**Hand-over after the visit to the substation operator**

They run high-voltage switching stations and send people round the relay rooms to read displays and switch positions and to look for hot terminals. They want a wheeled inspection robot to do the rounds. We would build 80 a year.

**The rooms.** Indoor, dry, raised floor in 600 mm tiles, door sills up to 20 mm.
- Aisles are 900 mm wide. It must turn round in them, and move sideways to a panel without shunting.
- Driving ahead, no wider than 500 mm.
- Tiles are sometimes lifted. It must notice the hole.
- Nothing may hang loose that could catch on doors or wiring.

**The work.**
- Visible and thermal pictures with the cameras at any height from 1,050 to 1,550 mm, level within 1° over the whole lift, and turnable to either side.
- For cable trays, no higher than 1,150 mm while travelling.
- Room for a further 0.5 kg sensor beside the cameras.
- At least 1 m/s, and 5 hours on a charge.
- No more than 70 kg, so that two people can lift it.

**Safety.** An emergency stop within reach. Afterwards one person must be able to push the robot clear. The cameras must not drop when power fails.

**Their charging dock stays.** Three level rows of sprung contacts at 19 mm pitch, the middle row 200 mm above the floor, 20 N a row, 54.6 V and 4 A. Its nose reaches out 100 mm and is 250 mm high at the top.

**Money.** Works cost of 24,000 euros each, and no more than 50,000 euros for all tooling.

**Our side.** We have the usual shop of a small machine builder: sheet metal, machining, welding, assembly. Castings, forgings, mouldings, pressings, extrusions, printed parts, rubber, springs, coatings and circuit boards come from regular suppliers.

**Design reasoning**

**Moving in a 900 mm aisle**

The sideways move settles the wheels. Two driven wheels with castors can turn on the spot but cannot sidle. Mecanum wheels can, but sideways they run on their rollers. A roller of 40 mm diameter has a radius of 20 mm, the height of the sill, so it cannot climb it. I therefore steer and drive all four wheels, each through ±90°.

Track is 336 mm and wheelbase 450 mm. With the wheels at 53° the robot turns about its middle, and its farthest points, the guards and tail, sweep a circle of about 785 mm.

The tyres are 254 mm across. I size the drives at the 70 kg limit, 172 N a wheel. On a 20 mm sill the lever is √(127² − 107²) = 68 mm, so a wheel needs 11.7 N m; the geared motor gives 8 rated and 18 peak. At 90 rpm it runs 1.2 m/s.

There are no springs, so on a twisted floor two diagonal wheels may carry everything, 343 N each. Scrubbing a 52 mm wide contact then takes about 0.8 × 343 × 0.052 / 4 = 3.6 N m; the steering drive is rated 10. A side force of 0.8 × 343 = 275 N acts 0.30 m below the steering bearings, 82 N m. Over their 21.5 mm spacing that is 3.8 kN on the upper 6005, within its static rating of about 6.5 kN. In the 25 mm steel shaft with its 12 mm bore it makes 57 MPa. The bore lets the wheel motor's 10 mm plug through, so that lead turns with the leg.

**Lifting the cameras**

A telescopic mast at the height limit could be 660 mm long when closed. With 150 mm of overlap it rises 510 mm for the 500 asked: no slack, and its camera lead needs an open loop. A single arm that folds down onto the robot and swings from 7° to 75° needs about 590 mm of length, and the cameras wander 435 mm towards or away from the panel as they rise.

Two stages of 520 mm, folded one over the other, cancel most of that: the head moves 125 mm from folded to fully raised. The lower stage goes from 7° to 75°, the upper from 7° to 60°. They lie on opposite sides of the elbow and fold past each other.

To stay level, the head could have its own wrist servo. Lifting from the folded pose, the shoulder carries about 9.9 kg, the extra sensor included, at 0.516 m, 50 N m, and its reducer is rated 52. Every kilogram at the wrist adds 5 N m, so a wrist drive could weigh no more than 0.4 kg above the link it replaces, which is little for a motor, brake and gear. Each stage becomes a parallelogram with a passive link 63 mm below its bar. That also saves a servo, a reducer and a driver, which serves the works cost.

A link straight below has a lever of only 63 × cos 75° = 16 mm when the lower stage is up. I set the lower link's pins 25 mm further aft, which leaves 40 mm. With the upper stage still folded, about 26 N m tries to tip the elbow, and the link pulls 0.65 kN instead of 1.6.

Shoulder and elbow share one drive: a 100 W servo lying along the arm, a 2:1 right-angle head, a 24/40 belt and a 160:1 strain wave gear, 533:1 in all. At 60% efficiency 52 N m takes 0.16 of the motor's 0.32 N m. The elbow needs less than 30 N m. Crossed roller bearings take the tipping load, and the leads run through the hollow output shafts.

**A deck that doesn't nod**

The column stands at the tail and a beam carries the shoulder forward. With the lower stage up and the upper folded, the arm turns the column's foot with about 70 N m. On seats 100 mm apart that is 0.7 kN on the rear pair of screws. The same moment bends the deck. At its waist, windows left aside, the 6 mm plate has 184 × 6³ / 12 = 3,300 mm⁴; two 8 × 34 mm keels add more than ten times that. Plate alone would have to be at least 15 mm thick and weigh about twice as much.

In this pose upper stage and head, 6.4 kg, are at most 0.29 m ahead of the front axle: 18 N m, against 75 from wheels and battery alone.

**The head**

Pan and tilt each use a self-locking worm gearmotor and a 20/50 spur pair. An added 0.5 kg at the camera's face, 81 mm from the tilt axis, takes 0.4 N m of 2.5 rated. The thermal camera's flank has four M3 threads for it, 32 mm apart and nearer to the axis; set screws close them until then. The spur pair's 0.05 mm of play is 0.14° at its 20 mm radius, so the encoder reads the axis itself and a sprung acetal ring drags on it.

**Making 80 a year**

Deck, keels, pans, guards and tub are laser-cut, the last three also bent. Column, bars, cases and legs are milled from 6061; their bearing seats are bored in as few set-ups as possible. The steering and arm shafts are turned C45. Awkward covers are sintered PA12, with no tools.

Injection moulds for the two body shells, together about 740 mm long, would consume the tooling money. I form both from ABS sheet over one shared tool, which asks for 3° of draft and trimming from above. The wheel-drive covers and pod caps, 320 of each a year, do earn small two-plate moulds.

**Supply, cables and stopping**

The 48 V, 15 Ah battery lies low between the wheels and slides out on the left. Ten servo drivers lie on the deck, which spreads their heat; computer and power board stand on a tray above. The arm's leads climb the column and run in covered channels in the bars.

Two stop buttons, one at the tail and one on the nose, work a two-channel safety relay: brakes first, drive power off 0.5 s later. A button under the tail lifts the wheel brakes only, so the arm cannot sink when the robot is pushed.

**Assembly and service**

Deck, keels and pedestals come first, then four finished wheel modules, screwed from above onto dowels. Column and arm are built and wired on the bench, and the arm unplugs at three unlike couplers in the beam, once the lead cover beside the shoulder is off. Both shells come off with the column in place. The belts have their own covers; at the shoulder the lead duct comes off first.

**Check against the brief**

- Turn in 900 mm: met, 785 with the arm folded. Sideways: met, but wheels turned across stand 590 mm wide.
- Width ahead: met, 444 mm.
- Travelling height: met, 976 mm with cameras level, 1,028 at the worst tilt.
- Camera height: met, 924 to 1,750 mm. Turning to either side: met, the pan axis turns without end.
- Level within 1°: I estimate 0.4° at worst; to be tested.
- Mass: specified at 63 kg, the sum of my group estimates. That is under 70; to be weighed.
- Extra 0.5 kg: it screws to the thermal camera's flank, and the tilt drive can carry it. For the shoulder that isn't shown, as its 50 of 52 N m is an estimate: the arm must be weighed, and made lighter if it exceeds 52. Its plug and lead follow from the sensor chosen.
- Speed: met, 1.2 m/s.
- Sills: to be tested. A wheel carrying half the robot needs 23 N m, over its peak, and relies on the others' push. The missing 5 N m takes 5 / 0.107 = 47 N at its axle; the diagonal wheel can give 18 / 0.127 = 142 N.
- Five hours: 720 Wh allows 144 W. Electronics take about 115, which leaves little for driving, 29 W with the arm included; to be tested. The average draw of a round has to be worked out first, and if it is higher, the battery must grow.
- Lifted tiles: sensors in both guards look down to 33° below level; to be tested ahead and astern. Missed sideways, where none looks at the floor, so it may sidle only past floor it has just checked. Both flanks need sensors that look down beyond the turned wheels; their number and a safe sidling speed have to be worked out.
- Nothing loose: missed so far. The long runs are covered, and so are the two leads from the beam to the shoulder, of which about 110 mm would otherwise lie open. Short lengths still lie open at the elbow and under the microphone. The elbow's lead, 5 mm thick, runs in the 8.5 mm between case and lower bar, which leaves 3.5 for a cover and its running play; the microphone's meets the lead of the tail's range sensors. Both have to be laid anew before covers fit.
- Stop: met, from the tail and from ahead. The tail's button lies 0.69 m behind the front guard, past the arm, so a second one sits on the nose, ahead of the lidar. Pushing clear by one person: to be tested with the wheels straight. Missed if it stops while turning on the spot, as wheels at 53° only let it spin; the steering needs a way to be set straight by hand.
- Power failure: left to brakes and worms, as long as the belts hold. The shoulder asks 50 / 533 = 0.094 N m of its motor's brake, whose holding torque has yet to be specified above that. Missed with a broken belt, which lets the arm down, so belt tension is a service item. Each arm joint's brake must therefore move from the servo to the gear's side of the belt, where the shoulder's must hold more than 50 / 160 = 0.31 N m, and also close if the belt breaks. At the elbow that sets the lower bar further out, and as the shoulder's spare 0.4 kg is an estimate, the arm must be weighed with this brake and the sensor.
- Dock: met. The strips lie 78 mm inside the guard, within the nose's reach of 100, at 19 mm pitch with the middle one 200 mm up; the deck passes over the nose at 284.
- Cost: not costed, neither the 24,000 euros each nor the 50,000 for tooling; both need suppliers' quotes before release. Passive links, one drive design for both arm joints, a shared forming tool and sintered covers serve it.

Two weak spots remain. Folded, the arm halts at 25 N m above what its pose needs, about 50 N at the head; near the top the same 25 N m would be 25 / (0.52 × cos 75°) = 186 N upwards. The halt therefore shrinks with that lever, to 50 × 0.52 × cos 75° = 6.7 N m; if tests show that friction hides so little, the head needs a contact strip. And a full 110 N m stall at the elbow would overload the link's bearings in any pose: even folded, with a lever of 66 mm, the link would pull 110 / 0.066 = 1,670 N. The elbow's current limit is therefore 26 + 26 = 52 N m throughout, and the shoulder's falls to 13 + 7 = 20 with the lower stage raised. The link then pulls up to 52 / 0.040 = 1,300 N, which is still about the whole static rating of its worst bearing, so the link's eyes must take larger bearings before release.

The model that follows doesn't have the flank sensors, the covers at the elbow and under the microphone, a way to set the steering straight by hand, the larger bearings in the link's eyes, or the arm brakes on the gear's side of the belt yet, and I won't release it without them.

design.py (build123d, millimetres) builds the pieces and their assembly, and ends with product, the parts list, where each made piece names the folder of its shop programs. Its other words: bodies: what moves as one, the first standing still; joins: how the copies of a body hold; joints: a tree, each at 0 in the pose drawn; loops: pins that close a linkage; couples: gears, screws, belts and cables; rolls: how it runs on the floor; cables: drawn only; order: each copy with the way it comes from, and how far; show: about six seconds of the product at work; along: threaded on before the wire is fixed; yearly: how many are made in a year; spec: the ratings, loads, sizes and flows of such a product; drives: what moves each axis; tools: tool points with their payload; tolerances: datums, sizes and fits that matter, by piece. Part 1 of 5:

FILE: design.py
"""Four-wheel-steered substation inspection robot with a folding two-stage camera arm. x right, y forward, z up."""
import functools
import math
from collections import defaultdict

from build123d import *


UP, DOWN, RIGHT, LEFT, FORE, AFT = (0, 0, 1), (0, 0, -1), (1, 0, 0), (-1, 0, 0), (0, 1, 0), (0, -1, 0)
SIDES = (1, -1)
CUT = Mode.SUBTRACT
PITCH = {3: 0.5, 4: 0.7, 5: 0.8, 6: 1}
CLEARANCE = {3: 3.4, 4: 4.5, 5: 5.5, 6: 6.6}
COUNTERBORE = {3: 6.5, 4: 8, 5: 10, 6: 11}
PRINTED_PLAY, DRAFT = 0.3, 1
CORNER = 6.5  # inside corners that a 12 mm end mill leaves
BEARINGS = {"6005": (25, 47, 12, 32), "32005": (25, 47, 15, 33), "6804": (20, 32, 7, 23.8), "6802": (15, 24, 5, 17.9), "CRBH3510": (35, 60, 10, 44),
            "6001": (12, 28, 8, 17.1), "6801": (12, 21, 5, 14.9), "CRBH258": (25, 41, 8, 31)}  # bore, outside, width, inner ring
SEATS = {size: round(outside - 0.01, 2) for size, (_, outside, *_) in BEARINGS.items()}  # M7 and retaining compound, where no cover clamps the outer ring
TIGHT, EASY = 0.005, -0.005  # on a journal's radius: k5 under a pressed inner ring, g5 on a pivot pin, whose cap clamps the rings
DRAW = 0.4  # a cover that clamps outer rings stands so far off its housing
DOWEL_D, DOWEL_L, DOWEL_TIGHT, DOWEL_EASY = 4, 12, 3.98, 4.02  # ISO 8734 m6, pressed into one piece and sliding in the other
SPRING_BITE = 0.2  # a wave spring is drawn so far into the ring that it presses


def ring_of(radius, count, z, start=0):
    return [(radius * math.cos(a), radius * math.sin(a), z) for a in (math.radians(start + 360 * k / count) for k in range(count))]


def corners(x, y, z, centre=(0, 0)):
    return [(centre[0] + i * x, centre[1] + j * y, z) for i in SIDES for j in SIDES]


def pair(x, y, z):
    return [(side * x, y, z) for side in SIDES]


# Wheels: z runs outward along the axle from the tyre's middle, y up
TRACK, WHEELBASE = 336, 450
TYRE_R, TYRE_W, RIM_R, RIM_W = 127, 76, 100, 70
BARREL_R, WELL_R, BEAD_STEP = 98.5, 96, 21  # the tyre is pushed on from the inside up to the step
TREAD_BLOCKS, TREAD_DEPTH, RIB_HALF, SIDEWALL_LINE = 30, 3, 6, 107.5
SPOKES, DISC_BACK, LEAF_FLOOR = 5, 15, 23
WHEEL_PILOT = 40
WHEEL_SCREWS = ring_of(30, SPOKES, LEAF_FLOOR)
DRIVE_R, DRIVE_ROOM_R, DRIVE_FLAT = 61, 47, 54
DRIVE_MOUTH, DRIVE_SKIRT, DRIVE_SHOULDER, DRIVE_MOTOR_FACE, DRIVE_SEAM, DRIVE_END = -2, -10, -39, -46, -80, -106
DRIVE_MOTOR_SCREWS = ring_of(40, 4, DRIVE_MOTOR_FACE - 5, 45)
DRIVE_COVER_SCREWS = ring_of(54, 4, DRIVE_SEAM - 4, 45)

# Bearing stack of wheels and steering, measured inward from the housing's mouth
JOURNAL, SEAT, SEAT_LIP, SEAL_LAND = 25, 47, 42, 40
LIP_T, NUT_ROOM, TAPER_CUP = 2.5, 48, 11.5  # the room takes a KM5 socket, 45 across, and centres the motor; the cup of an ISO 355 32005 X
COVER_R, COVER_T, COVER_SPIGOT, SPACER_L, LOCKNUT_T = 37, 7, 2, 8, 7
WHEEL_STACK = COVER_SPIGOT + 12 + SPACER_L + 12
STEER_STACK = COVER_SPIGOT + 15 + SPACER_L + 12
SEAL_COVER_SCREWS = ring_of(31.5, 4, -COVER_T, 45)
KEY_SEAT, KEY_W, KEY_L, KEY_SUNK = 22, 6, 14, 3.5  # DIN 6885 A 6 x 6 on a 22 shaft
HUB_KEYWAY_W, HUB_KEYWAY_TO = 5.06, 9.3  # DIN 6885 keyway 5 D10 for a 14 shaft: the motor's key slides in unseen

# Steering: x outward, z from the underside of the pod
DECK_Z, DECK_T = 290, 6
POD_AF, POD_H, POD_ARM_H, POD_ARM_END, POD_BEVEL, POD_BEVEL_SWEEP = 102, 48, 26, -118, 8, 240
POD_BEVEL_R = POD_AF / 2 + 0.5
CAP_AF, CAP_FLANGE_AF, CAP_TOP_AF, CAP_H, CAP_BEVEL = 92, 108, 64, 69, 12
CAP_SCREWS, CAP_SKIRT, CAP_LEDGE = ring_of(54.5, 6, POD_H + 2, 30), 13, 4
CAP_WALL, CAP_INSIDE_R = 2.5, 2
POD_SCREWS, POD_DOWELS = corners(11.5, 21, POD_ARM_H - 6.5, (-99.5, 0)), [(-99.5, side * 21, 0) for side in SIDES]
POD_SLOT_L = 6  # the first dowel places a pod; the second clocks it, in a slot that points at the first
STEER_MOTOR_SCREWS = corners(25, 25, POD_H + 5)
COLLAR_R, LEG_TOP, LEG_UNDER, LEG_IN, LEG_OUT, LEG_W = 40, -8, -28, -68, -43, 34
LEG_SOLE = TYRE_R + DRIVE_FLAT - DECK_Z
LEG_MID = (LEG_IN + LEG_OUT) / 2
LEG_FOOT_SCREWS = corners(6.5, 22, LEG_SOLE + 20, (LEG_MID, 0))
SHAFT_END, STUB_END = LEG_TOP - 3, 66
LEG_SHAFT_SCREWS, LEG_SHAFT_DOWEL = corners(7, 13, LEG_UNDER + 6), ring_of(14.5, 1, SHAFT_END)
LEG_BORE, LEG_WAY, SHAFT_MOUTH = 12, 13, 3.5  # a motor plug turns from the leg's way into the shaft's countersunk bore
LEAD_SEAL_D, LEAD_SEAL_L = 13.4, 14  # lines the drive housing's wall and the leg's foot, squeezed by a fifth
LEG_FOOT_DOWELS = [(LEG_MID, side * 13.5, LEG_SOLE) for side in SIDES]
STOP_PIN, STOP_PIN_D, STOP_PIN_L, STEER_RANGE = (-42, 11), 6, 24, 90

# Chassis, in the robot's own axes
DECK_UNDER = DECK_Z - DECK_T
DECK_END, DECK_WAIST, DECK_SIDE, DECK_TAIL = 352, 92, 146, 123
TUB_HALF, TUB_Y, TUB_FLOOR, TUB_BEVEL, SHEET = 128, 85, 160, 20, 2
TUB_SCREWS = corners(120, TUB_Y + 15, DECK_UNDER - SHEET)
TIE_RODS = [(y, z) for y in (-70, 70) for z in (202, 268)]
DOOR_LUGS = [(-6, side * 73, 0) for side in SIDES]
DOOR_T, RAIL_IN, RAIL_OUT, RAIL_TOP, RAIL_LOW = 3, 158, 184, 294, 254
BATTERY = (250, 118, 114)
BATTERY_Z = TUB_FLOOR + SHEET + 3
PAN_HALF, PAN_FLOOR, PAN_END = 65, 242, 302
SPAR_X, SPAR_T, SPAR_ENDS, SPAR_STATIONS = 39, 8, (-298, -110), (-290, -240, -183, -126)
KEEL_H, KEEL_STATIONS, CLINCH_HOLE = 34, (-75, -25, 25, 70, 114, 160, 205, 250), 8.7
PAN_POSTS = [(side * SPAR_X, y) for side in SIDES for y in SPAR_STATIONS[1::2]]
STAY_X, STAY_FEET = 36, (-343, -320)
BATTERY_SOCKET, LEAD_HOLE = (-116, 21, 74), (-118.5, 21)
BLOCK_W, BLOCK_H, BLOCK_T, BLOCK_FACE, BLOCK_Z = 114, 60, 20, -310, 200
STRIP_L, STRIP_W, STRIP_T, STRIP_PITCH = 78, 13, 12, 19
BLOCK_SCREWS = corners(48.5, 21.5, BLOCK_T - 6)
STRIP_BACK, WASHER_T = BLOCK_T - STRIP_T + 0.5, 0.8
STRIP_SCREWS = [(x, k * STRIP_PITCH, 0) for x in (-22, 22) for k in (-1, 0, 1)]
LUG_L, LUG_T, LUG_BARREL, DISC_SPRING_T = 9, 0.8, 10, 1
TERMINALS = [(-LUG_L, k * STRIP_PITCH, STRIP_BACK) for k in (-1, 0, 1)]
MOUNT_SCREWS, MOUNT_L, PAN_HOLE_Y = corners(26, 26, PAN_FLOOR + SHEET, (0, -256)), 68, -272
GUARD_AT, GUARD_LEAN, GUARD_H, GUARD_BACK, GUARD_EYES = (0, -368, 318), 11, 46, 86, (-10, 10)
GUARD_BLOCK_AT, GUARD_BLOCK = (DECK_TAIL - 9, -305), (20, 40, 32)
GUARD_BLOCK_FEET, GUARD_BLOCK_ENDS = (-11, 11), (-10, 10)
SHELL_POSTS, NOSE_POSTS = pair(97, -341, 0), pair(58, 325, 0)
TAIL_POST_L, NOSE_POST_L, PAN_POST_L, TRAY_POST_L, TALL_POST_L = 65, 75, 40, 65, 100
LIDAR_Y, LIDAR_R, LIDAR_HOLE = 203, 50, 103
LIDAR_POSTS = ring_of(34, 3, 0, 90)

# Electronics
DRIVER, CONTROLLER, SWITCH, RADIO = (52, 38, 22, 4, RIGHT), (68, 60, 22, 6, FORE), (68, 50, 22, 7, FORE), (50, 36, 22, 3, RIGHT)  # length, width, height, sockets, way of the ears
COMPUTER, SAFETY_RELAY, CONTACTOR = (120, 100, 42, 4, RIGHT), (96, 48, 23, 5, RIGHT), (44, 36, 38, 3, RIGHT)
DRIVER_SPOTS = [(side * 80, 42 * k) for side in SIDES for k in range(-2, 3)]
WHEEL_DRIVER_SPOTS = DRIVER_SPOTS[::5] + DRIVER_SPOTS[4::5]  # the ends of both rows
CONTROLLER_AT, SWITCH_AT, RADIO_AT, COMPUTER_AT, BOARD_AT = (0, 63), (0, -63), (0, -118), (0, 62), (0, -74)
SAFETY_RELAY_AT, CONTACTOR_AT, (RELEASE_AT, RESET_AT) = (0, 285), (0, -4), pair(73, -334, DECK_UNDER)
PLUG_D, HEAD_PLUG_D, COUPLER_L = 10, 12, 40  # the round plug of every motor lead, half a coupler long, passes the 12 mm bores
TRAY, TRAY_T = (180, 274), 3
TRAY_POSTS = corners(80, 125, 0)
TRAY_Z = DECK_Z + TRAY_POST_L
POWER_BOARD, HEAD_BOARD, BOARD_T, BOARD_POST_L = (140, 104), (62, 52), 1.6, 8
POWER_BOARD_HOLES = corners(POWER_BOARD[0] / 2 - 5, POWER_BOARD[1] / 2 - 5, 0)
HEAD_BOARD_HOLES, MAIN_FUSE_AT = corners(21, 18, 0), (-48, 21)

# Body skin, a row for each station: y, top z, x of the top's edge, x and z of the waist crease, x 10 below the deck
SKIN = [(-390, 370, 110, 118, 362, 121), (-363, 374, 110, 118, 366, 121), (-335, 385, 106, 119, 369, 122), (-265, 416, 93, 119, 368, 122),
        (-225, 434, 84, 118, 368, 121), (-195, 448, 66, 117, 368, 121), (-165, 452, 57, 114, 370, 130), (-105, 453, 56, 106, 372, 141),
        (0, 452, 57, 106, 372, 141), (100, 441, 58, 106, 372, 141), (160, 421, 66, 110, 376, 128), (240, 392, 72, 112, 368, 116), (354, 364, 70, 92, 346, 96)]
HEM = [(-395, 356), (-265, 353), (-168, 347), (-106, DECK_Z), (106, DECK_Z), (160, 347), (360, 335)]
WALL, SEAM, WAIST_Z, NOSE_END = 3, 1.5, 372, 350
FORM_DRAFT, END_R, TRIM_R = 3, 5, 4.5  # the shells are vacuum-formed, and trimmed from above by an 8 mm cutter
HEM_PLAN = [(44, -350), (44, -389.5, 6), (122, -364, 6), (120.5, -162, 30), (DECK_SIDE, -100), (DECK_SIDE, 100), (118.5, 156, 30), (113, 272, 60), (96, 354, 6)]  # leaves a lip of about 2
WING_TIP, SEAM_PLAN = [(46, -386), (160, -348)], [(160, -9), (106, -78), (62, -4), (62, 78)]  # seen from above, at the waist
WELL = [((46, -362, 374), (46, -352, 371)), ((97, -334, 385), (81, -327, 378)), ((77, -232, 430), (64, -236, 416)),
        ((58, -196, 447), (49, -206, 431)), ((30, -186, 449), (28, -196, 434))]  # outer and inner edge of the trim
REAR_SHELL_SCREWS, FRONT_SHELL_SCREWS = ([(side * 140.5, y, DECK_Z + WALL) for side in SIDES for y in ys] for ys in ((-92, -60), (0, 92)))
WELL_FLOOR = Plane((0, -327, 374.5), RIGHT, (0, -math.sin(math.radians(17)), math.cos(math.radians(17))))
STOP_AT, POWER_AT, ANTENNAS = (59, 28), (-56, 28), pair(51, -259, 399)
WELL_POSTS, WELL_T, TAIL_BOSS_L = pair(48, -334, 0), 4.5, 23
TRIM_OUTER_T, TRIM_INNER_T, TRIM_SEAT = 5, 2.5, 0.2  # the button deck's wall is glued under this share of the trim's width
TRIM_LAND = 0.12  # this share of its width is flat on top, in place of a feather edge
SONAR_AT, PANEL_HOLE = pair(34, NOSE_END + 1.7, 349), 12.4
NOSE_STOP = Plane((0, 315, 373.2), RIGHT, (0, math.sin(math.radians(13)), math.cos(math.radians(13))))  # lies on the skin, for the second stop button

# Column, in the robot's own axes
COLUMN_HALF, COLUMN_REAR, COLUMN_FOOT_Z, COLUMN_TOP, BACK_T = 35, -203, 495, 626, 16
BACK_FRONT = COLUMN_REAR + BACK_T
FOOT_NOSE, FOOT_NOSE_TOP, FOOT_TOE, NOSE_PLATE_T = -346, 409, -160, 6
FOOT_SEATS = [(-322, 355), (-222, 430)]  # y and z where the foot stands on the pedestals
FOOT_SEAT_BAND = 0.02  # plus or minus, on the height of each seat, in foot and pedestals alike: all four are screwed down, so all must bear
FOOT_SLOPE = math.atan2(COLUMN_FOOT_Z - FOOT_NOSE_TOP, COLUMN_REAR - FOOT_NOSE)
FOOT_FACE = Plane((0, FOOT_NOSE, FOOT_NOSE_TOP), RIGHT, (0, -math.sin(FOOT_SLOPE), math.cos(FOOT_SLOPE)))
PEDESTAL_X, PEDESTAL_T = 25, 12
FOOT_SCREWS = [(side * PEDESTAL_X, y, z + 40) for side in SIDES for y, z in FOOT_SEATS]
CLAMP_SCREWS, FOOT_WALL = pair(17, 98, -5), 10
NOSE_SCREWS = pair(25, FOOT_NOSE + 4, 393)
MIC_Z, TONGUE_TOP, NOTCH_X, NOTCH_Z = 376, 532, 15, 588
ARM_X, CASE_HALF = 3, 23
BEAM_LEFT, BEAM_RIGHT, BEAM_UNDER, BEAM_END = ARM_X - CASE_HALF, ARM_X + CASE_HALF, 556, 163
GUSSET_X = -27.5
TONGUE_SCREWS = [(x, COLUMN_REAR + 6, 517) for x in (GUSSET_X, ARM_X)]
BACK_SCREWS = [(x, COLUMN_REAR + 6, z) for x, z in ((GUSSET_X, 612), (GUSSET_X, 579), (ARM_X, 612))]
RIGHT_GUSSET_SCREWS = [(-174, 577), (-172, 480), (-100, 567)]
LEFT_GUSSET_SCREWS = [(-150, 600), (-100, 567)]
SPEAKER_BOX, GRILLE_END, SPEAKER_FACE = (-165, 28, 554, 617), -52, 39
GRILLE_SCREWS = [(SPEAKER_FACE + 1.5, y, z) for y in (SPEAKER_BOX[0] + 6, GRILLE_END - 6) for z in (SPEAKER_BOX[2] + 6, SPEAKER_BOX[3] - 6)]
SPEAKER_SCREWS = [(BEAM_RIGHT + 3, y, z) for y, z in ((-146, 603), (-68, 575))]
LEAD_COVER_SCREWS = [(BEAM_RIGHT + 3, y, z) for y, z in ((39, 612), (90, 611))]
REST_Y, REST_SCREWS = -237, [(ARM_X + side * 8, -156, COLUMN_TOP + 8) for side in SIDES]
REST_HALF, REST_RELIEF = 15, 5  # above its foot the left flank stands back, where the lower link swings past
COUPLER_DROP, COUPLERS = 6.5, {"shoulder": (ARM_X + 6, -100), "elbow": (ARM_X - 7, -8), "head": (ARM_X + 7, -8)}  # under the beam's roof
FOOT_TIE = (GUSSET_X, -173, 465)

# Arm: two parallelograms
BAR_L, FOLDED, LINK_DROP = 520, 7, 63
LINK_AFT = 25  # the lower link's pins lie so far behind the bar's, so that its lever is still 40 with the stage raised
SHOULDER_TOP, ELBOW_TOP = 75, 60
SHOULDER = Vector(ARM_X, 204, 665)
BAR_RUN, BAR_RISE = BAR_L * math.cos(math.radians(FOLDED)), BAR_L * math.sin(math.radians(FOLDED))
ELBOW = SHOULDER + Vector(0, -BAR_RUN, BAR_RISE)
WRIST = ELBOW + Vector(0, BAR_RUN, BAR_RISE)
# Gear case: z along the output shaft, x toward the motor, y up
CASE_H, CASE_REAR, CASE_FRONT, CASE_ROOM, EAR_T, CASE_COVER_T = 39, -39, 90, 70.4, 16, 11.5  # to clear the reducer
BEAM_TOP = SHOULDER.Z - CASE_H
CASE_COVER_SCREWS = [(x, side * y, -CASE_HALF - CASE_COVER_T) for x, y in ((-33.5, 19), (29, 31)) for side in SIDES]
CASE_FEET = [(x, -CASE_H, z) for x in (50, 78) for z in (-14, 14)]
SHOULDER_DOWELS = [(x, -CASE_H, 0) for x in (48, 84)]  # they aim the arm along the beam, which the lower link passes by 1
SERVO_FLANGE, SHIM_T = (27.5, 20.5, 7), 1.5  # half height, half width, corner
SERVO_SCREWS = [(CASE_FRONT + SHIM_T + 6, y, z) for y in (-23, 23) for z in (-14, 14)]
JACK_SCREWS = [(CASE_FRONT + SHIM_T, side * 24, 0) for side in SIDES]
EAR_R, ELBOW_LUG = 14, 28
SERVO_END, SERVO_COVER_END = 244, 262
CASE_DOWELS, BELT_COVER_SCREWS = [(-18, 34.5, -CASE_HALF), (34, -24, -CASE_HALF)], [(64, side * 26, -CASE_HALF - CASE_COVER_T) for side in SIDES]
CASE_COVER_END, GEARHEAD_HALF, ARM_BORE = 38, 18, 12.5
RETAINER_D, RETAINER_T, GEAR_SPACER_T = 75, 3, 1.5
RETAINER_SCREWS = ring_of(33.5, 6, CASE_HALF)
OUTPUT_BEARING = CASE_HALF - RETAINER_T - BEARINGS["CRBH3510"][2]
# Cup-type strain wave gear, size 20
WAVE_RATIO, SPLINE_D, SPLINE_PILOT, CUP_D, CUP_BORE = 160, 70, 54, 50.4, 16
CUP_FACE = OUTPUT_BEARING - GEAR_SPACER_T
SPLINE_FACE, SPLINE_BACK = CUP_FACE - 21.5, CUP_FACE - 29
SHIELD_T, SHIELD_FACE, WAVE_SEAL = 2, SPLINE_BACK - 4.5, (30, 37, 4)  # the seal's shaft, bore and width
CUP_SCREWS, SPLINE_SCREWS = ring_of(12.25, 8, CUP_FACE - 3), ring_of(31, 12, SPLINE_BACK - SHIELD_T, 15)
WAVE_BEARINGS, GENERATOR_END, COVER_FLOOR, BEARING_BOSS = (-12, -27.5), -32, -33, 40
THRUST_RING_L, THRUST_RING_D, WAVE_WASHER = 2, 21, (15.3, 21, 0.8, 0.4)  # the washer's bore, outside, fitted height and strip
CLIP_T, CLIP_GROOVE_D, CLIP_GROOVE_W = 1, 14.3, 1.1  # DIN 471 15 x 1
CLIP_FACES = (WAVE_BEARINGS[0] + BEARINGS["6802"][2] + THRUST_RING_L, WAVE_BEARINGS[1] - THRUST_RING_L - WAVE_WASHER[2])
CLIP_GROOVES = [sorted((z + way * CLIP_T, z + way * (CLIP_T - CLIP_GROOVE_W))) for z, way in zip(CLIP_FACES, SIDES)]
BELT_PITCH, BELT_W, BELT_Z, BELT_CENTRES, BELT_PLAY = 3, 6, -31.7, 59.7, 0.3  # 216-3GT-6, stretched 0.4 by its preload
PULLEY_FACE = BELT_Z + BELT_W + BELT_PLAY
WAVE_PULLEY, SERVO_PULLEY = (40, 28, 13.2), (24, 8, 3.5)  # teeth, bore, flat
UPPER_INNER, LOWER_INNER = 29, 43  # inner faces of the bars from the case's middle
SHOULDER_WAIST = (CASE_HALF, LOWER_INNER - 7, 27.5)  # from, to, diameter
UPPER_BAR, LOWER_BAR, BAR_COVER_T = (38, 26), (44, 33), 2.5  # height, thickness
BAR_SCREWS, BAR_DOWELS = ring_of(16, 8, 8, 22.5), ring_of(16, 2, 0, 90)
BAR_COVER_STATIONS = (42, 272, 478)
EYE_LIP, PIVOT_PIN, PIN_SEAT = 1.5, 12, 16
EYE_W, PIVOT_STACK, UPPER_LINK_T, LOWER_LINK_T, LOWER_EYE, LOWER_EYE_AF = 24, 22, 10, 12, -11, 36
LOWER_LINK_H, LINK_BENDS = 24, [(320, 0), (436, -8)]  # where the web has passed the beam, and the arm rest
LINK_TOP, LINK_BEVEL, BEVEL_ENDS = 8, 2.5, (22, BAR_L - 22)
CAP_R, SMALL_CAP_R, CAP_T, CAP_BOSS = 17, 11.5, 4, 1
STUB_STACK, STUB_SPACER = 2 * BEARINGS["CRBH258"][2] + EYE_LIP, (JOURNAL + 0.3, 30.5)
BRACKET_X, BRACKET_REAR, BRACKET_TOP = (-27, 31), -100, 31  # y and z from the wrist
BRACKET_COVER_SCREWS = [(BRACKET_X[0] - 2, y, z) for y, z in ((-94, -57), (-94, 6), (-12, 14), (-34, -58.5))]
NECK_SPIGOT, NECK_DEPTH, CABLE_ARC = 36, 16, 48

# Head: x where it looks, y to its left, z from 3 above the top of the bracket
HEAD_AT, PAN_POSE, TILT_POSE = Vector(2, 138, WRIST.Z + BRACKET_TOP + 3), 81, 23
TILT_AT, TILT_RANGE = (-22, 0, 98), 90
HEAD_HALF, HEAD_SPLIT, HEAD_WALL = 34, 40, 2
HEAD_SIDE = [(-108, 22), (54, 22), (64, 36), (64, 98), (28, 142), (-100, 142), (-108, 132)]
CHEEK_IN, CHEEK_T, BASE_TOP, BASE_UNDER = 22, 8, 33, 25
SPUR_M, SPUR_PINION, SPUR_WHEEL, SPUR_THIN = 0.8, 20, 50, 0.025  # both gears are cut so thin: 0.06 module of backlash
SPUR_CENTRES = SPUR_M * (SPUR_PINION + SPUR_WHEEL) / 2
SPUR_NOSE, SPUR_FACE, SPUR_L, NECK_BEARING, SHAFT_FLAT = 3, 6, 15, 8, 9.3
DRAG_T, DRAG_D, DRAG_SPRING = 1, 37.4, (28.8, 36.8, 2, 0.5)  # the spring's bore, outside, fitted height and strip
NECK_STEP = NECK_BEARING - SPUR_NOSE
NECK_RING_R, NECK_SHOULDER = 33, 1.5
HEAD_MOTOR_HOLES, HEAD_MOTOR_GAP, TILT_MOTOR_ANGLE = [(x, y) for x in (-6, 24) for y in (-12, 12)], 16, -30
CHEEK_SCREWS, HEAD_COVER_SCREWS, HEAD_BOARD_AT = [(x, 29.5) for x in (-80, -40, 34)], [(-94, 130), (37, 50)], (-68, 101)
HEAD_PAN_SCREWS = [(x, y, HEAD_SIDE[0][1]) for x in (-94, 48) for y in (-13, 13)]
CAMERA_IN, CAMERA_OUT, CAMERA_H, CAMERA_MID = 39, 115, 88, 82
TUBE_REAR, TUBE_FRONT, FRONT_CAP_L, REAR_CAP_L = -74, 44, 37, 6
CAMERA_PORTS = [(y, side * z) for y, z in ((CAMERA_IN + 6, 38), (CAMERA_OUT - 9, 35)) for side in SIDES]
HOOD_HALF, HOOD_GAP, HOOD_T = 92, 4, 1.5
HOOD_SCREWS = [(x, y) for x in (-56, 56) for y in (62, 90)]
CORE_SCREWS = [(x, CAMERA_MID) for x in (-15, 25)]
SENSOR_SCREWS = [(x, -CAMERA_OUT, z) for x in (0, 32) for z in (-20, 12)]  # for a further sensor of 0.5 kg, on the thermal camera's flank below the hood
FLANGE_T, FLANGE_BOSS, TILT_SHAFT_HALF = 4.5, 28, 52
TILT_WINDOW, TILT_WINDOW_Z = 14, 3  # its grommet's bore of 11 passes a camera's JST GH plug, 9.7 over the corners
VENT_AT, VENT_D, VENT_T = (HEAD_SIDE[0][0], 0, 123), 12, 0.6
FLANGE_SCREWS = ring_of(18.5, 4, -FLANGE_T, 45)
TILT_PIN_D, TILT_PIN_L, TILT_PIN_Z, TILT_STOPS = 3, 16, CHEEK_IN - 3, [ring_of(20, 1, 0, side * (TILT_RANGE + 12))[0] for side in SIDES]  # they meet 3 degrees past the range
READER_R, READER_H, ENCODER_RING_T = 27, 14, 1.2
READER_SCREWS = [(READER_R, side * 6, READER_H) for side in SIDES]
WINDOWS = {1: 48, -1: 36}


# ---------------------------------------------------------------- features that many pieces share

def facing(at, way):
    return Location(Plane(at, z_dir=way))


def moved(spots, way, by):
    return [tuple(Vector(spot) + Vector(way) * by) for spot in spots]


def level(spots, z):
    return [(spot[0], spot[1], z) for spot in spots]


def seen_from(frame, spots):
    """Spots of a frame, in the axes that the frame stands in."""
    return [tuple((frame * Pos(*spot)).position) for spot in spots]


def outline(points, plane=Plane.XY, radius=0):
    """A polygon; a third number rounds that corner."""
    with BuildSketch(plane) as sketch:
        Polygon(*[point[:2] for point in points], align=None)
        for point in points:
            if r := point[2] if len(point) > 2 else radius:
                fillet(sketch.vertices().sort_by_distance(point[:2])[0], r)
    return sketch.sketch


def prism(points, start, end, plane=Plane.XY, radius=0, mode=Mode.ADD):
    return extrude(outline(points, plane.offset(start), radius), end - start, dir=plane.z_dir, mode=mode)


def drafted(depth):
    """How far a moulded wall leans over that depth."""
    return depth * math.tan(math.radians(DRAFT))


def oblong(x0, x1, y0, y1):
    return [(x0, y0), (x1, y0), (x1, y1), (x0, y1)]


def hexagon(across_flats, start=30):
    return [spot[:2] for spot in ring_of(across_flats / math.sqrt(3), 6, 0, start)]


def faceted(across_flats, corner):
    """A hexagon whose corners are cut off."""
    points = [Vector(point) for point in hexagon(across_flats)]
    return [tuple(point + (points[(k + step) % 6] - point).normalized() * corner)[:2] for k, point in enumerate(points) for step in (-1, 1)]


def octagon(across_flats, x=0):
    return [(x + u, v) for u, v, _ in ring_of(across_flats / 2 / math.cos(math.pi / 8), 8, 0, 22.5)]


def both_sides(points):
    """Half an outline, and its mirror image across x = 0."""
    return [*points, *[(-p[0], *p[1:]) for p in reversed(points)]]


def both_edges(points):
    """Half an outline, and its mirror image across y = 0."""
    return [*points, *[(p[0], -p[1], *p[2:]) for p in reversed(points) if p[1]]]


def turned(points, mode=Mode.ADD):
    """Revolves (radius, z) about z; a third number chamfers that corner."""
    flat = []
    for before, point, after in zip(points[-1:] + points[:-1], points, points[1:] + points[:1]):
        here = Vector(point[:2])
        flat += [tuple(here + (Vector(p[:2]) - here).normalized() * point[2])[:2] for p in (before, after)] if len(point) > 2 else [point]
    return revolve(outline(flat, Plane.XZ), Axis.Z, mode=mode)


def rods(spots, way, d, length, mode=Mode.ADD):
    """Cylinders that run from each spot against way."""
    with Locations(*[facing(spot, way) for spot in spots]):
        Cylinder(d / 2, length, align=(Align.CENTER, Align.CENTER, Align.MAX), mode=mode)


def holes(spots, way, d, depth):
    rods(spots, way, d, depth, CUT)


def cored(spots, way, d, length):
    """Cuts cones that widen by the draft from each spot along way."""
    with Locations(*[facing(spot, way) for spot in spots]):
        Cone(d / 2, d / 2 + drafted(length), length, align=(Align.CENTER, Align.CENTER, Align.MIN), mode=CUT)


def lead_in(spots, way, d, size=0.5):
    with Locations(*[facing(spot, way) for spot in spots]):
        Cone(d / 2, d / 2 + size, size, align=(Align.CENTER, Align.CENTER, Align.MAX), mode=CUT)


def tapped(spots, way, m, depth, through=False):
    holes(spots, way, m, depth)
    if not through:
        holes(spots, way, round(m - PITCH[m], 1), depth + 3 * PITCH[m])


def cleared(spots, way, m, depth, sunk=0):
    """Clearance holes under screw heads that bear at the spots, sunk so far below the face."""
    holes(spots, way, CLEARANCE[m], depth)
    if sunk:
        holes(moved(spots, way, sunk), way, COUNTERBORE[m], sunk)


def countersunk(spots, way, m, depth):
    holes(spots, way, CLEARANCE[m], depth)
    lead_in(spots, way, CLEARANCE[m], 1.12 * m - CLEARANCE[m] / 2)


def dowelled(spots, way, d, depth=DOWEL_L / 2):
    holes(spots, way, d, depth + 0.5 * (d == DOWEL_EASY))


def keyseat(z):
    """The P9 seat of a parallel key on the +x side of a shaft."""
    with BuildSketch(Plane.YZ.offset(KEY_SEAT / 2 - KEY_SUNK)) as slot:
        with Locations((0, z)):
            SlotOverall(KEY_L, KEY_W - 0.02, rotation=90)
    extrude(slot.sketch, KEY_W, mode=CUT)


def folded(line, t, r):
    """The section of a bent sheet that lies to the left of a line."""
    ways = [(Vector(b) - Vector(a)).normalized() for a, b in zip(line, line[1:])]
    near, far = [], []
    for point, a, b in zip(line, ways[:1] + ways, ways + ways[-1:]):
        turn = a.cross(b).Z
        across = Vector(-(a + b).Y, (a + b).X) * (t / (1 + a.dot(b)))
        inner, outer = (r, r + t) if abs(turn) > 1e-6 else (0, 0)
        near.append((*point, outer if turn > 0 else inner))
        far.append((point[0] + across.X, point[1] + across.Y, inner if turn > 0 else outer))
    return near + far[::-1]


def inset(points, by):
    """A counter-clockwise polygon, drawn in by so much."""
    ring = [points[-1], *points, points[0]]
    return [p[:2] for p in folded([p[:2] for p in ring], by, 0)[len(ring):][::-1][1:-1]]


def blend(sketch, radius):
    """Rounds the inside corners of a sketch in progress."""
    face = sketch.faces()[0]
    probes = [Vector(spot) for spot in ring_of(0.3, 24, 0, 4)]
    fillet([v for v in face.outer_wire().vertices() if sum(face.is_inside(Vector(v) + probe) for probe in probes) > 13], radius)


def arc_slot(radius, start, sweep, width, z0, z1, plane=Plane.XY):
    with BuildSketch(plane.offset(z0)) as slot:
        SlotArc(Edge.make_circle(radius, start_angle=start, end_angle=start + sweep), width)
    extrude(slot.sketch, z1 - z0, dir=plane.z_dir, mode=CUT)


# ---------------------------------------------------------------- wheel and steering

def make_tyre():
    half, floor, bore = TYRE_W / 2, TYRE_R - TREAD_DEPTH, BARREL_R + 0.05  # room for the glue
    wave = [(floor + 0.3, 0, 10), (floor - 0.4, 3, 15), (floor - 1.6, -2, 22), (floor - 4, 1, 30), (floor - 12, 0, half + 0.5)]
    with BuildPart() as groove:
        loft([outline([(x, y + 0.8), (x, y - 0.8), (x + 8, y - 4.6), (x + 8, y + 4.6)], Plane.XY.offset(z)) for x, y, z in wave], ruled=True)
    with BuildPart() as tyre:
        with BuildSketch(Plane.XZ):
            with BuildLine():
                ThreePointArc((TYRE_R - 3, -26), (TYRE_R, 0), (TYRE_R - 3, 26))
                for side in SIDES:
                    RadiusArc((TYRE_R - 3, side * 26), (TYRE_R - 15, side * half), -side * 15)
                    Polyline((TYRE_R - 15, side * half), (RIM_R + 6, side * half), (RIM_R, side * RIM_W / 2))
                Polyline((RIM_R, -RIM_W / 2), (bore, -RIM_W / 2), (bore, BEAD_STEP), (RIM_R, BEAD_STEP), (RIM_R, RIM_W / 2))
            make_face()
        revolve(axis=Axis.Z)
        for side in SIDES:
            turned(oblong(TYRE_R - 1.2, TYRE_R + 1, side * RIB_HALF - 0.8, side * RIB_HALF + 0.8), CUT)
            turned([(SIDEWALL_LINE - 1, side * half), (SIDEWALL_LINE, side * (half - 0.7)), (SIDEWALL_LINE + 1, side * half)], CUT)
        step = 360 / TREAD_BLOCKS
        add([Rot(flip, 0, step * (k + 0.25 + flip / 360)) * groove.part for k in range(TREAD_BLOCKS) for flip in (0, 180)], mode=CUT)
        with PolarLocations(TYRE_R, TREAD_BLOCKS, step / 2):
            Box(2, 1.4, 2 * RIB_HALF, mode=CUT)
    return tyre.part


def make_rim():
    face = RIM_W / 2
    leaf = both_edges([(9, 0, 3.2), (48, 17, 10), (93.5, 8, 3.2)])
    fork = both_edges([(56, 0, 4), (62, 16, 4), (85, 39, 3.2), (95, 0, 60)])
    with BuildPart() as rim:
        turned([(0, face), (RIM_R, face, 0.5), (RIM_R, BEAD_STEP, 0.3), (BARREL_R, BEAD_STEP), (BARREL_R, -face, 1), (WELL_R, -face, 0.5), (WELL_R, 25), (44, 25), (44, DISC_BACK),
                (WHEEL_PILOT / 2, DISC_BACK, 0.5), (WHEEL_PILOT / 2, DISC_BACK + 5), (0, DISC_BACK + 5)])
        for k in range(SPOKES):
            at, between = Plane.XY.rotated((0, 0, 360 * k / SPOKES)), Plane.XY.rotated((0, 0, 360 * (k + 0.5) / SPOKES))
            prism(leaf, LEAF_FLOOR, face, at, mode=CUT)
            prism(fork, DISC_BACK, face, between, mode=CUT)
            prism(both_edges([(18, 0, 3.2), (52, 10, 3.2)]), face - 4, face, between, mode=CUT)
        cleared(WHEEL_SCREWS, UP, 6, LEAF_FLOOR - DISC_BACK)
    return rim.part


def make_hub():
    shoulder, nut = DRIVE_MOUTH - COVER_SPIGOT, DRIVE_MOUTH - WHEEL_STACK
    end, back, pilot = nut - LOCKNUT_T - 1.5, DISC_BACK - 8, WHEEL_PILOT / 2 - 0.02
    with BuildPart() as hub:
        turned([(7, end, 0.5), (JOURNAL / 2, end, 1), (JOURNAL / 2, nut + 2), (JOURNAL / 2 + TIGHT, nut + 2.5), (JOURNAL / 2 + TIGHT, shoulder), (15.5, shoulder, 0.3), (15.5, shoulder + 2.5), (SEAL_LAND / 2, shoulder + 2.5, 1),
                (SEAL_LAND / 2, back), (37, back, 0.5), (37, DISC_BACK, 0.5), (pilot, DISC_BACK), (pilot, DISC_BACK + 4, 0.7),
                (16, DISC_BACK + 4, 0.5), (16, 1), (9.8, 1), (9.8, end + 24), (7, end + 24)])
        prism(oblong(0, HUB_KEYWAY_TO, -HUB_KEYWAY_W / 2, HUB_KEYWAY_W / 2), end, end + 24, mode=CUT)
        tapped(level(WHEEL_SCREWS, DISC_BACK), UP, 6, 8, through=True)
    return hub.part


def make_seal_cover():
    with BuildPart() as cover:
        turned([(26, -COVER_T, 0.5), (COVER_R, -COVER_T, 0.5), (COVER_R, -DRAW, 0.3), (SEAT / 2 - 0.03, -DRAW), (SEAT / 2 - 0.03, COVER_SPIGOT, 0.4),
                (SEAT_LIP / 2, COVER_SPIGOT), (SEAT_LIP / 2, -2), (26, -2)])
        countersunk(SEAL_COVER_SCREWS, DOWN, 4, COVER_T)
    return cover.part


def make_spacer(bore, outside, length):
    with BuildPart() as spacer:
        turned([(bore / 2, 0, 0.3), (outside / 2, 0, 0.3), (outside / 2, length, 0.3), (bore / 2, length, 0.3)])
    return spacer.part


def make_outer_spacer():
    """Faced to length with its inner spacer as a pair, which sets the bearings' play."""
    return make_spacer(SEAT_LIP, SEAT - 0.1, SPACER_L)


def make_cup_spacer():
    """Carries the seal cover's clamp past the roller cage to the tapered bearing's cup."""
    return make_spacer(44, SEAT - 0.1, BEARINGS["32005"][2] - TAPER_CUP)


def make_inner_spacer():
    return make_spacer(JOURNAL + 0.1, 31, SPACER_L)


def make_drive_housing():
    lip = DRIVE_MOUTH - WHEEL_STACK
    with BuildPart() as housing:
        turned([(SEAT / 2, DRIVE_MOUTH, 0.5), (COVER_R, DRIVE_MOUTH, 0.5), (COVER_R, DRIVE_SKIRT), (DRIVE_R, DRIVE_SKIRT, 0.5), (DRIVE_R, DRIVE_SEAM, 0.5),
                (DRIVE_ROOM_R, DRIVE_SEAM, 0.5), (DRIVE_ROOM_R, DRIVE_MOTOR_FACE), (NUT_ROOM / 2, DRIVE_MOTOR_FACE, 0.5), (NUT_ROOM / 2, lip - LIP_T), (SEAT_LIP / 2, lip - LIP_T),
                (SEAT_LIP / 2, lip), (SEAT / 2, lip)])
        turned(oblong(COVER_R, DRIVE_R - 2.5, DRIVE_SHOULDER, DRIVE_SKIRT), CUT)
        prism(oblong(-DRIVE_R, DRIVE_R, DRIVE_FLAT, DRIVE_R), LEG_IN - 1, LEG_OUT + 1, mode=CUT)  # the leg's seat; the rim stays round for the cover
        for angle in (0, 180, 270):
            arc_slot(DRIVE_R - 7, angle - 33, 66, 9, DRIVE_SEAM, DRIVE_MOTOR_FACE - 4)
        tapped(level(SEAL_COVER_SCREWS, DRIVE_MOUTH), UP, 4, 11)
        tapped(level(DRIVE_MOTOR_SCREWS, DRIVE_MOTOR_FACE), DOWN, 4, DRIVE_SHOULDER - DRIVE_MOTOR_FACE, through=True)
        tapped(level(DRIVE_COVER_SCREWS, DRIVE_SEAM), DOWN, 4, 10)
        tapped([(y, DRIVE_FLAT, x) for x, y, _ in LEG_FOOT_SCREWS], FORE, 5, 16, through=True)
        holes([(0, DRIVE_FLAT, LEG_MID)], FORE, LEG_BORE, 10)
        dowelled([(y, DRIVE_FLAT, x) for x, y, _ in LEG_FOOT_DOWELS], FORE, DOWEL_TIGHT)
    return housing.part


def make_drive_cover():
    depth, wall, seat = DRIVE_SEAM - DRIVE_END, 2.5, DRIVE_SEAM - DRIVE_COVER_SCREWS[0][2]
    lean = drafted(depth)
    with BuildPart() as room:
        revolve(outline([(0, DRIVE_SEAM), (DRIVE_R - wall, DRIVE_SEAM), (DRIVE_R - wall - lean, DRIVE_END + wall, 11 - wall), (0, DRIVE_END + wall)], Plane.XZ), Axis.Z)
        cored(level(DRIVE_COVER_SCREWS, DRIVE_SEAM), DOWN, COUNTERBORE[4] + 3, depth)
    with BuildPart() as cover:
        revolve(outline([(0, DRIVE_END), (DRIVE_R - lean, DRIVE_END, 11), (DRIVE_R, DRIVE_SEAM), (0, DRIVE_SEAM)], Plane.XZ), Axis.Z)
        add(room.part, mode=CUT)
        cored(DRIVE_COVER_SCREWS, DOWN, COUNTERBORE[4], depth)
        cleared(DRIVE_COVER_SCREWS, DOWN, 4, seat)
    return cover.part


def make_leg():
    foot_top, half = LEG_FOOT_SCREWS[0][2], LEG_W / 2
    with BuildPart() as leg:
        with BuildSketch(Plane.XY.offset(LEG_UNDER)) as collar:
            Circle(COLLAR_R)
            Rectangle(-LEG_OUT + 4, LEG_W, align=(Align.MAX, Align.CENTER))
            fillet([v for v in collar.vertices() if LEG_OUT < v.X < 0], CORNER)
        extrude(amount=LEG_TOP - LEG_UNDER)
        prism([(0, LEG_TOP), (LEG_IN, LEG_TOP, 20), (LEG_IN, LEG_SOLE), (LEG_OUT, LEG_SOLE), (LEG_OUT, LEG_UNDER, 8.5), (0, LEG_UNDER)], -half, half, Plane.XZ)
        prism(oblong(LEG_IN, LEG_OUT, -28, 28), LEG_SOLE, foot_top)
        holes([(0, 0, LEG_TOP)], UP, SEAL_LAND + 0.04, LEG_TOP - SHAFT_END)
        lead_in([(0, 0, LEG_TOP)], UP, SEAL_LAND + 0.04)
        prism(oblong(LEG_MID - LEG_WAY / 2, LEG_WAY / 2, -LEG_WAY / 2, LEG_WAY / 2), LEG_UNDER + 3, LEG_TOP, radius=4.2, mode=CUT)  # cable way
        holes([(LEG_MID, 0, LEG_SOLE)], DOWN, LEG_BORE, LEG_TOP - LEG_SOLE)
        cleared(LEG_SHAFT_SCREWS, DOWN, 5, 14, sunk=6)
        cleared(LEG_FOOT_SCREWS, UP, 5, 20)
        dowelled(LEG_FOOT_DOWELS, DOWN, DOWEL_EASY)
        dowelled(LEG_SHAFT_DOWEL, UP, DOWEL_TIGHT)
        holes([(*STOP_PIN, LEG_TOP)], UP, STOP_PIN_D - 0.02, STOP_PIN_L / 2)
    return leg.part


def make_steering_shaft():
    nut = STEER_STACK + LOCKNUT_T + 1.5
    with BuildPart() as shaft:
        turned([(LEG_BORE / 2, SHAFT_END, SHAFT_MOUTH), (SEAL_LAND / 2, SHAFT_END, 0.7), (SEAL_LAND / 2, -0.5, 1), (15.5, -0.5), (15.5, COVER_SPIGOT, 0.3), (JOURNAL / 2 + TIGHT, COVER_SPIGOT),
                (JOURNAL / 2 + TIGHT, STEER_STACK - 2.5), (JOURNAL / 2, STEER_STACK - 2), (JOURNAL / 2, nut, 1), (KEY_SEAT / 2 - 0.02, nut), (KEY_SEAT / 2 - 0.02, STUB_END, 0.7), (LEG_BORE / 2, STUB_END, 1)])
        keyseat(STUB_END - 9)
        tapped(level(LEG_SHAFT_SCREWS, SHAFT_END), DOWN, 5, 6.5)
        dowelled(LEG_SHAFT_DOWEL, DOWN, DOWEL_EASY)
    return shaft.part

def make_steering_housing():
    half, edge = POD_AF / math.sqrt(3) / 2, POD_BEVEL_R
    pin_r, pin_angle = math.hypot(*STOP_PIN), math.degrees(math.atan2(STOP_PIN[1], STOP_PIN[0]))
    with BuildPart() as housing:
        prism(both_edges([(POD_ARM_END, half, 6), (-POD_AF / 2, half, 20), (0, 2 * half)]), 0, POD_ARM_H)
        prism(hexagon(POD_AF), 0, POD_H)
        revolve(outline([(edge, 0), (edge + POD_BEVEL, 0), (edge + POD_BEVEL, POD_BEVEL)], Plane.XZ.rotated((0, 0, -POD_BEVEL_SWEEP / 2))), Axis.Z, POD_BEVEL_SWEEP, mode=CUT)
        holes([(0, 0, 0)], DOWN, SEAT, STEER_STACK)
        lead_in([(0, 0, 0)], DOWN, SEAT)
        holes([(0, 0, POD_H)], UP, SEAT_LIP, POD_H)
        holes([(0, 0, POD_H)], UP, NUT_ROOM, POD_H - STEER_STACK - LIP_T)
        lead_in([(0, 0, POD_H)], UP, NUT_ROOM)
        for angle in (0, 180):
            prism(oblong(28, 46, -20, 20), 9, POD_H, Plane.XY.rotated((0, 0, angle)), CORNER, CUT)
            prism([(-19, 28), (19, 28), (19, 40), (0, 50), (-19, 40)], 9, POD_H, Plane.XY.rotated((0, 0, angle)), CORNER, CUT)
        prism(oblong(POD_ARM_END - 10, -POD_AF / 2 - 7, -14, 14), 6, POD_ARM_H, radius=CORNER, mode=CUT)
        holes([(-POD_AF / 2 - 7, 0, 17.2)], LEFT, 15.5, 14)  # cable way
        arc_slot(pin_r, pin_angle - STEER_RANGE - 2, 2 * STEER_RANGE + 4, STOP_PIN_D + 2, 0, 5)
        tapped(level(SEAL_COVER_SCREWS, 0), DOWN, 4, 11)
        cleared(POD_SCREWS, UP, 6, POD_ARM_H, sunk=6.5)
        dowelled(POD_DOWELS[:1], DOWN, DOWEL_EASY)
        with BuildSketch() as slot:
            with Locations(POD_DOWELS[1]):
                SlotOverall(POD_SLOT_L, DOWEL_EASY, rotation=90)
        extrude(slot.sketch, DOWEL_L / 2 + 0.5, mode=CUT)
        tapped(level(STEER_MOTOR_SCREWS, POD_H), UP, 4, 10)
        tapped(level(CAP_SCREWS, POD_H), UP, 3, 9.5)
        for side in SIDES:
            holes([(-72, side * (half), 13)], (0, side, 0), 14, 6)
    return housing.part


def make_pod_cap():
    screws, seat, lean = level(CAP_SCREWS, CAP_SCREWS[0][2] - POD_H), POD_AF + 2 * PRINTED_PLAY, 2 * drafted(CAP_SKIRT + CAP_LEDGE)

    def crown(wall=0):
        loft([outline(faceted(af - 2 * wall, (af - 2 * wall) / 11), Plane.XY.offset(z))
              for af, z in ((CAP_AF, 0), (CAP_AF - 2, CAP_H - CAP_BEVEL - wall / 2), (CAP_TOP_AF + wall, CAP_H - wall))], ruled=True)

    with BuildPart() as room:
        crown(CAP_WALL)
        fillet(room.edges().filter_by(Plane.XY).filter_by_position(Axis.Z, CAP_LEDGE, CAP_H), CAP_INSIDE_R)
    with BuildPart() as cap:
        loft([outline(faceted(CAP_FLANGE_AF - less, 3), Plane.XY.offset(z)) for less, z in ((0, -CAP_SKIRT), (lean, CAP_LEDGE - 1.5), (lean + 3, CAP_LEDGE))], ruled=True)
        crown()
        add(room.part, mode=CUT)
        extrude(outline(hexagon(seat + 2 * drafted(CAP_SKIRT)), Plane.XY.offset(-CAP_SKIRT)), CAP_SKIRT, taper=DRAFT, mode=CUT)
        cleared(screws, UP, 3, CAP_LEDGE, sunk=CAP_LEDGE)
    return cap.part


# ---------------------------------------------------------------- chassis

CORNER_FRAMES = {name: Location((side * TRACK / 2, end * WHEELBASE / 2, DECK_Z), (0, 0, 90 - side * 90))
                 for name, side, end in (("rear right", 1, -1), ("rear left", -1, -1), ("front right", 1, 1), ("front left", -1, 1))}
ENDS = (Rot(0, 0, 0), Rot(0, 0, 180))  # the same pan and guard at both ends
GUARD_FRAME = Location(GUARD_AT, (GUARD_LEAN, 0, 0))
GUARD_BLOCK_FRAMES = [end * Location((side * GUARD_BLOCK_AT[0], GUARD_BLOCK_AT[1], DECK_Z), (0, 0, 90 - side * 90)) for end in ENDS for side in SIDES]
GUARD_SCREWS = [(GUARD_BLOCK[0] / 2 + SHEET, y, GUARD_BLOCK[2] - 8) for y in GUARD_BLOCK_ENDS]
DECK_UNITS = [*[(DRIVER, at) for at in DRIVER_SPOTS], (CONTROLLER, CONTROLLER_AT), (SWITCH, SWITCH_AT), (RADIO, RADIO_AT), (SAFETY_RELAY, SAFETY_RELAY_AT), (CONTACTOR, CONTACTOR_AT)]
SPAR_SCREWS, KEEL_SCREWS = ([(side * SPAR_X, y, DECK_Z + KEEL_H) for side in SIDES for y in stations] for stations in (SPAR_STATIONS, KEEL_STATIONS))
STAY_SCREWS = [spot for end in ENDS for y in STAY_FEET for spot in seen_from(end, pair(STAY_X, y, DECK_UNDER))]
DOOR_SCREWS = level(moved(DOOR_LUGS, RIGHT, TUB_HALF), DECK_Z)
BLOCK_FRAME = Location((0, BLOCK_FACE + BLOCK_T, BLOCK_Z), (90, 0, 0))


def ears(size, at=(0, 0), z=0):
    """Where the two screws of a flanged electronics box bear."""
    length, width, _, _, way = size
    return [moved([(*at, z + 2)], way, side * ((length if way == RIGHT else width) / 2 + 4.5))[0] for side in SIDES]


def make_deck():
    quarter = [(DECK_SIDE, 108, 6), (DECK_WAIST, 150, 20), (DECK_WAIST, 268, 10), (DECK_TAIL, 281, 5), (DECK_TAIL, DECK_END, 8)]
    with BuildPart() as deck:
        prism(both_sides([(x, -y, r) for x, y, r in reversed(quarter)] + quarter), -DECK_T, 0)
        for window in (oblong(-28, 28, -200, -146), oblong(-13, 13, -304, -240), oblong(-28, 28, 256, 340), oblong(-28, 28, 104, 170),
                       *[oblong(side * 48, side * 90, -316, -264) for side in SIDES]):
            prism(window, -DECK_T, 0, radius=8, mode=CUT)
        pods = [spot for frame in CORNER_FRAMES.values() for spot in seen_from(frame, POD_SCREWS)]
        holes(level(pods, 0), UP, CLINCH_HOLE, DECK_T)
        dowelled(level([spot for frame in CORNER_FRAMES.values() for spot in seen_from(frame, POD_DOWELS)], 0), UP, DOWEL_TIGHT, DECK_T)
        cleared(level(FOOT_SCREWS, 0), UP, 6, DECK_T)
        cleared(level([spot for frame in GUARD_BLOCK_FRAMES for spot in seen_from(frame, [(0, y, 0) for y in GUARD_BLOCK_FEET])], 0), UP, 5, DECK_T)
        cleared(level(moved(LIDAR_POSTS, FORE, LIDAR_Y) + STAY_SCREWS + SPAR_SCREWS + DOOR_SCREWS, 0), UP, 4, DECK_T)
        holes(level([RELEASE_AT, RESET_AT], 0), UP, 19.3, DECK_T)
        holes([(*LEAD_HOLE, 0)], UP, 20, DECK_T)
        tapped(level(TUB_SCREWS, 0), UP, 5, DECK_T, through=True)
        pans = seen_from(ENDS[1], level(PAN_POSTS, 0))
        tapped(level(pans + KEEL_SCREWS + SHELL_POSTS + WELL_POSTS + NOSE_POSTS + TRAY_POSTS, 0), UP, 4, DECK_T, through=True)
        skins = REAR_SHELL_SCREWS + FRONT_SHELL_SCREWS
        tapped(level([spot for size, at in DECK_UNITS for spot in ears(size, at)] + skins, 0), UP, 3, DECK_T, through=True)
    return deck.part


def make_spar():
    """Doubles the keel under the column, and carries the rear pan. x forward, y up from the deck's underside."""
    with BuildPart() as spar:
        prism(oblong(*SPAR_ENDS, -PAN_POST_L, 0), -SPAR_T / 2, SPAR_T / 2, radius=2)
        for rear, front in zip(SPAR_STATIONS, SPAR_STATIONS[1:]):
            prism(oblong(rear + 8, front - 8, 9 - PAN_POST_L, -9), -SPAR_T, SPAR_T, radius=8, mode=CUT)
        tapped([(y, 0, 0) for y in SPAR_STATIONS], FORE, 4, 12)
        tapped([(y, -PAN_POST_L, 0) for _, y in PAN_POSTS[:2]], AFT, 4, 8)
    return spar.part


def make_keel():
    """Carries the column's moment from axle to axle: the pair stiffens the deck about thirty times in pitch. x forward, y up from the deck."""
    stations = SPAR_STATIONS + KEEL_STATIONS
    with BuildPart() as keel:
        prism(oblong(stations[0] - 8, stations[-1] + 8, 0, KEEL_H), -SPAR_T / 2, SPAR_T / 2, radius=2)
        for rear, front in zip(stations, stations[1:]):
            prism(oblong(rear + 8, front - 8, 8, KEEL_H - 9), -SPAR_T, SPAR_T, radius=8, mode=CUT)
        for y in SPAR_STATIONS[1::2]:  # clears the studs of the front pan's posts
            prism(oblong(-y - 4, -y + 4, -3, 1.5), -SPAR_T, SPAR_T, radius=1, mode=CUT)
        cleared([(y, KEEL_H, 0) for y in stations], FORE, 4, KEEL_H)
    return keel.part


def make_guard_stay():
    """Stands half a millimetre behind the guard's middle and takes a knock there. x forward, y up from the deck."""
    low, high = ((y, z - DECK_Z) for _, y, z in seen_from(GUARD_FRAME, [(0, SHEET + 0.5, z) for z in (-20, 10)]))
    toe = STAY_FEET[1] + 8
    with BuildPart() as stay:
        prism([(-DECK_END, 0), (toe, 0), (toe, 15), (high[0] + 10, high[1]), high, low], -SPAR_T / 2, SPAR_T / 2, radius=2)
        tapped([(y, 0, 0) for y in STAY_FEET], AFT, 4, 8)
    return stay.part


def tub_line(floor=TUB_FLOOR - DECK_UNDER):
    return [(-TUB_Y, 0), (-TUB_Y, floor + TUB_BEVEL), (TUB_BEVEL - TUB_Y, floor), (TUB_Y - TUB_BEVEL, floor), (TUB_Y, floor + TUB_BEVEL), (TUB_Y, 0)]


def make_battery_tub():
    line = [(-TUB_Y - 23, -SHEET), (-TUB_Y, -SHEET), *tub_line()[1:-1], (TUB_Y, -SHEET), (TUB_Y + 23, -SHEET)]
    with BuildPart() as tub:
        prism(folded(line, SHEET, SHEET), -TUB_HALF, TUB_HALF, Plane.YZ)
        cleared(level(TUB_SCREWS, 0), UP, 5, SHEET)
    return tub.part


def make_tub_door():
    edge = [(y, min(z, -0.5)) for y, z in tub_line()]
    low, half = BATTERY_Z - DECK_UNDER, BATTERY[1] / 2 + PRINTED_PLAY
    with BuildPart() as door:
        prism(edge, 0, DOOR_T, Plane.YZ, 4)
        prism(inset(edge, SHEET + PRINTED_PLAY), -8, 0, Plane.YZ, 3)
        prism(inset(edge, SHEET + PRINTED_PLAY + 2), -8, 0, Plane.YZ, 2, CUT)
        prism(oblong(-half - 3, half + 3, low + 15, low + BATTERY[2] + 3.3), -15, 0, Plane.YZ)
        prism(oblong(-half, half, low - 0.5, low + BATTERY[2] + PRINTED_PLAY), -15, BATTERY[0] / 2 - TUB_HALF + PRINTED_PLAY, Plane.YZ, mode=CUT)
        prism(oblong(-half + 6, half - 6, low + 21, low + BATTERY[2] - 6), -15, 0, Plane.YZ, mode=CUT)
        prism(oblong(-LEAD_HOLE[1] - 13, 13 - LEAD_HOLE[1], low + BATTERY[2] - 7, 0), -15, 0, Plane.YZ, mode=CUT)  # passes the battery's leads
        for x, y, _ in DOOR_LUGS:
            prism(oblong(2 * x, 0, y - 6, y + 6), -10, 0)
        holes(DOOR_LUGS, UP, 5, 8)
        cleared([(DOOR_T, y, z - DECK_UNDER) for y, z in TIE_RODS], RIGHT, 5, DOOR_T)
    return door.part


def make_battery_mat():
    with BuildPart() as mat:
        prism(oblong(-TUB_HALF + 16, TUB_HALF - 16, -BATTERY[1] / 2, BATTERY[1] / 2), 0, BATTERY_Z - TUB_FLOOR - SHEET, radius=5)
    return mat.part


def make_tie_rod():
    with BuildPart() as rod:
        Cylinder(5, 2 * TUB_HALF)
        for side in SIDES:
            tapped([(0, 0, side * TUB_HALF)], (0, 0, side), 5, 14)
    return rod.part


def make_side_rail():
    """z from the deck's underside, x from the outside of the tub door."""
    near, out, top, low = RAIL_IN - TUB_HALF - DOOR_T, RAIL_OUT - TUB_HALF - DOOR_T, RAIL_TOP - DECK_UNDER, RAIL_LOW - DECK_UNDER
    spots = [(6, y, z - DECK_UNDER) for y, z in TIE_RODS if z > RAIL_LOW]
    with BuildPart() as rail:
        for less, mode in ((0, Mode.ADD), (2.5, CUT)):
            loft([outline(oblong(near + less + k, out - less - k, low + less + k, top - less - k), Plane.XZ.offset(y), 11 - less - k)
                  for y, k in ((less - 102, 4), (-95, 0), (95, 0), (102 - less, 4))], ruled=True, mode=mode)
        rods(moved(spots, LEFT, 6), LEFT, 15, out - 2)
        cleared(spots, RIGHT, 5, 6, sunk=out)
        holes([(near, y, (top + low) / 2) for y in (-30, 30)], LEFT, 10, 3)  # lets the powder out
    return rail.part


def make_pan():
    floor, bend = PAN_FLOOR - DECK_UNDER, 2 * SHEET
    with BuildPart() as pan:
        prism(folded([(-PAN_HALF, -3), (-PAN_HALF, floor), (PAN_HALF, floor), (PAN_HALF, -3)], SHEET, SHEET), TUB_Y + 2, PAN_END - bend - 2, Plane.XZ)
        prism(folded([(-PAN_END, -3), (-PAN_END, floor), (-PAN_END + 20, floor)], SHEET, SHEET), bend + 2 - PAN_HALF, PAN_HALF - bend - 2, Plane.YZ)
        prism(oblong(-PAN_HALF, PAN_HALF, floor + bend + 2, -3), PAN_END - SHEET, PAN_END, Plane.XZ)
        cleared(level(PAN_POSTS + MOUNT_SCREWS, floor + SHEET), UP, 4, SHEET)
        holes([(0, PAN_HOLE_Y, floor + SHEET)], UP, 20, SHEET)
    return pan.part
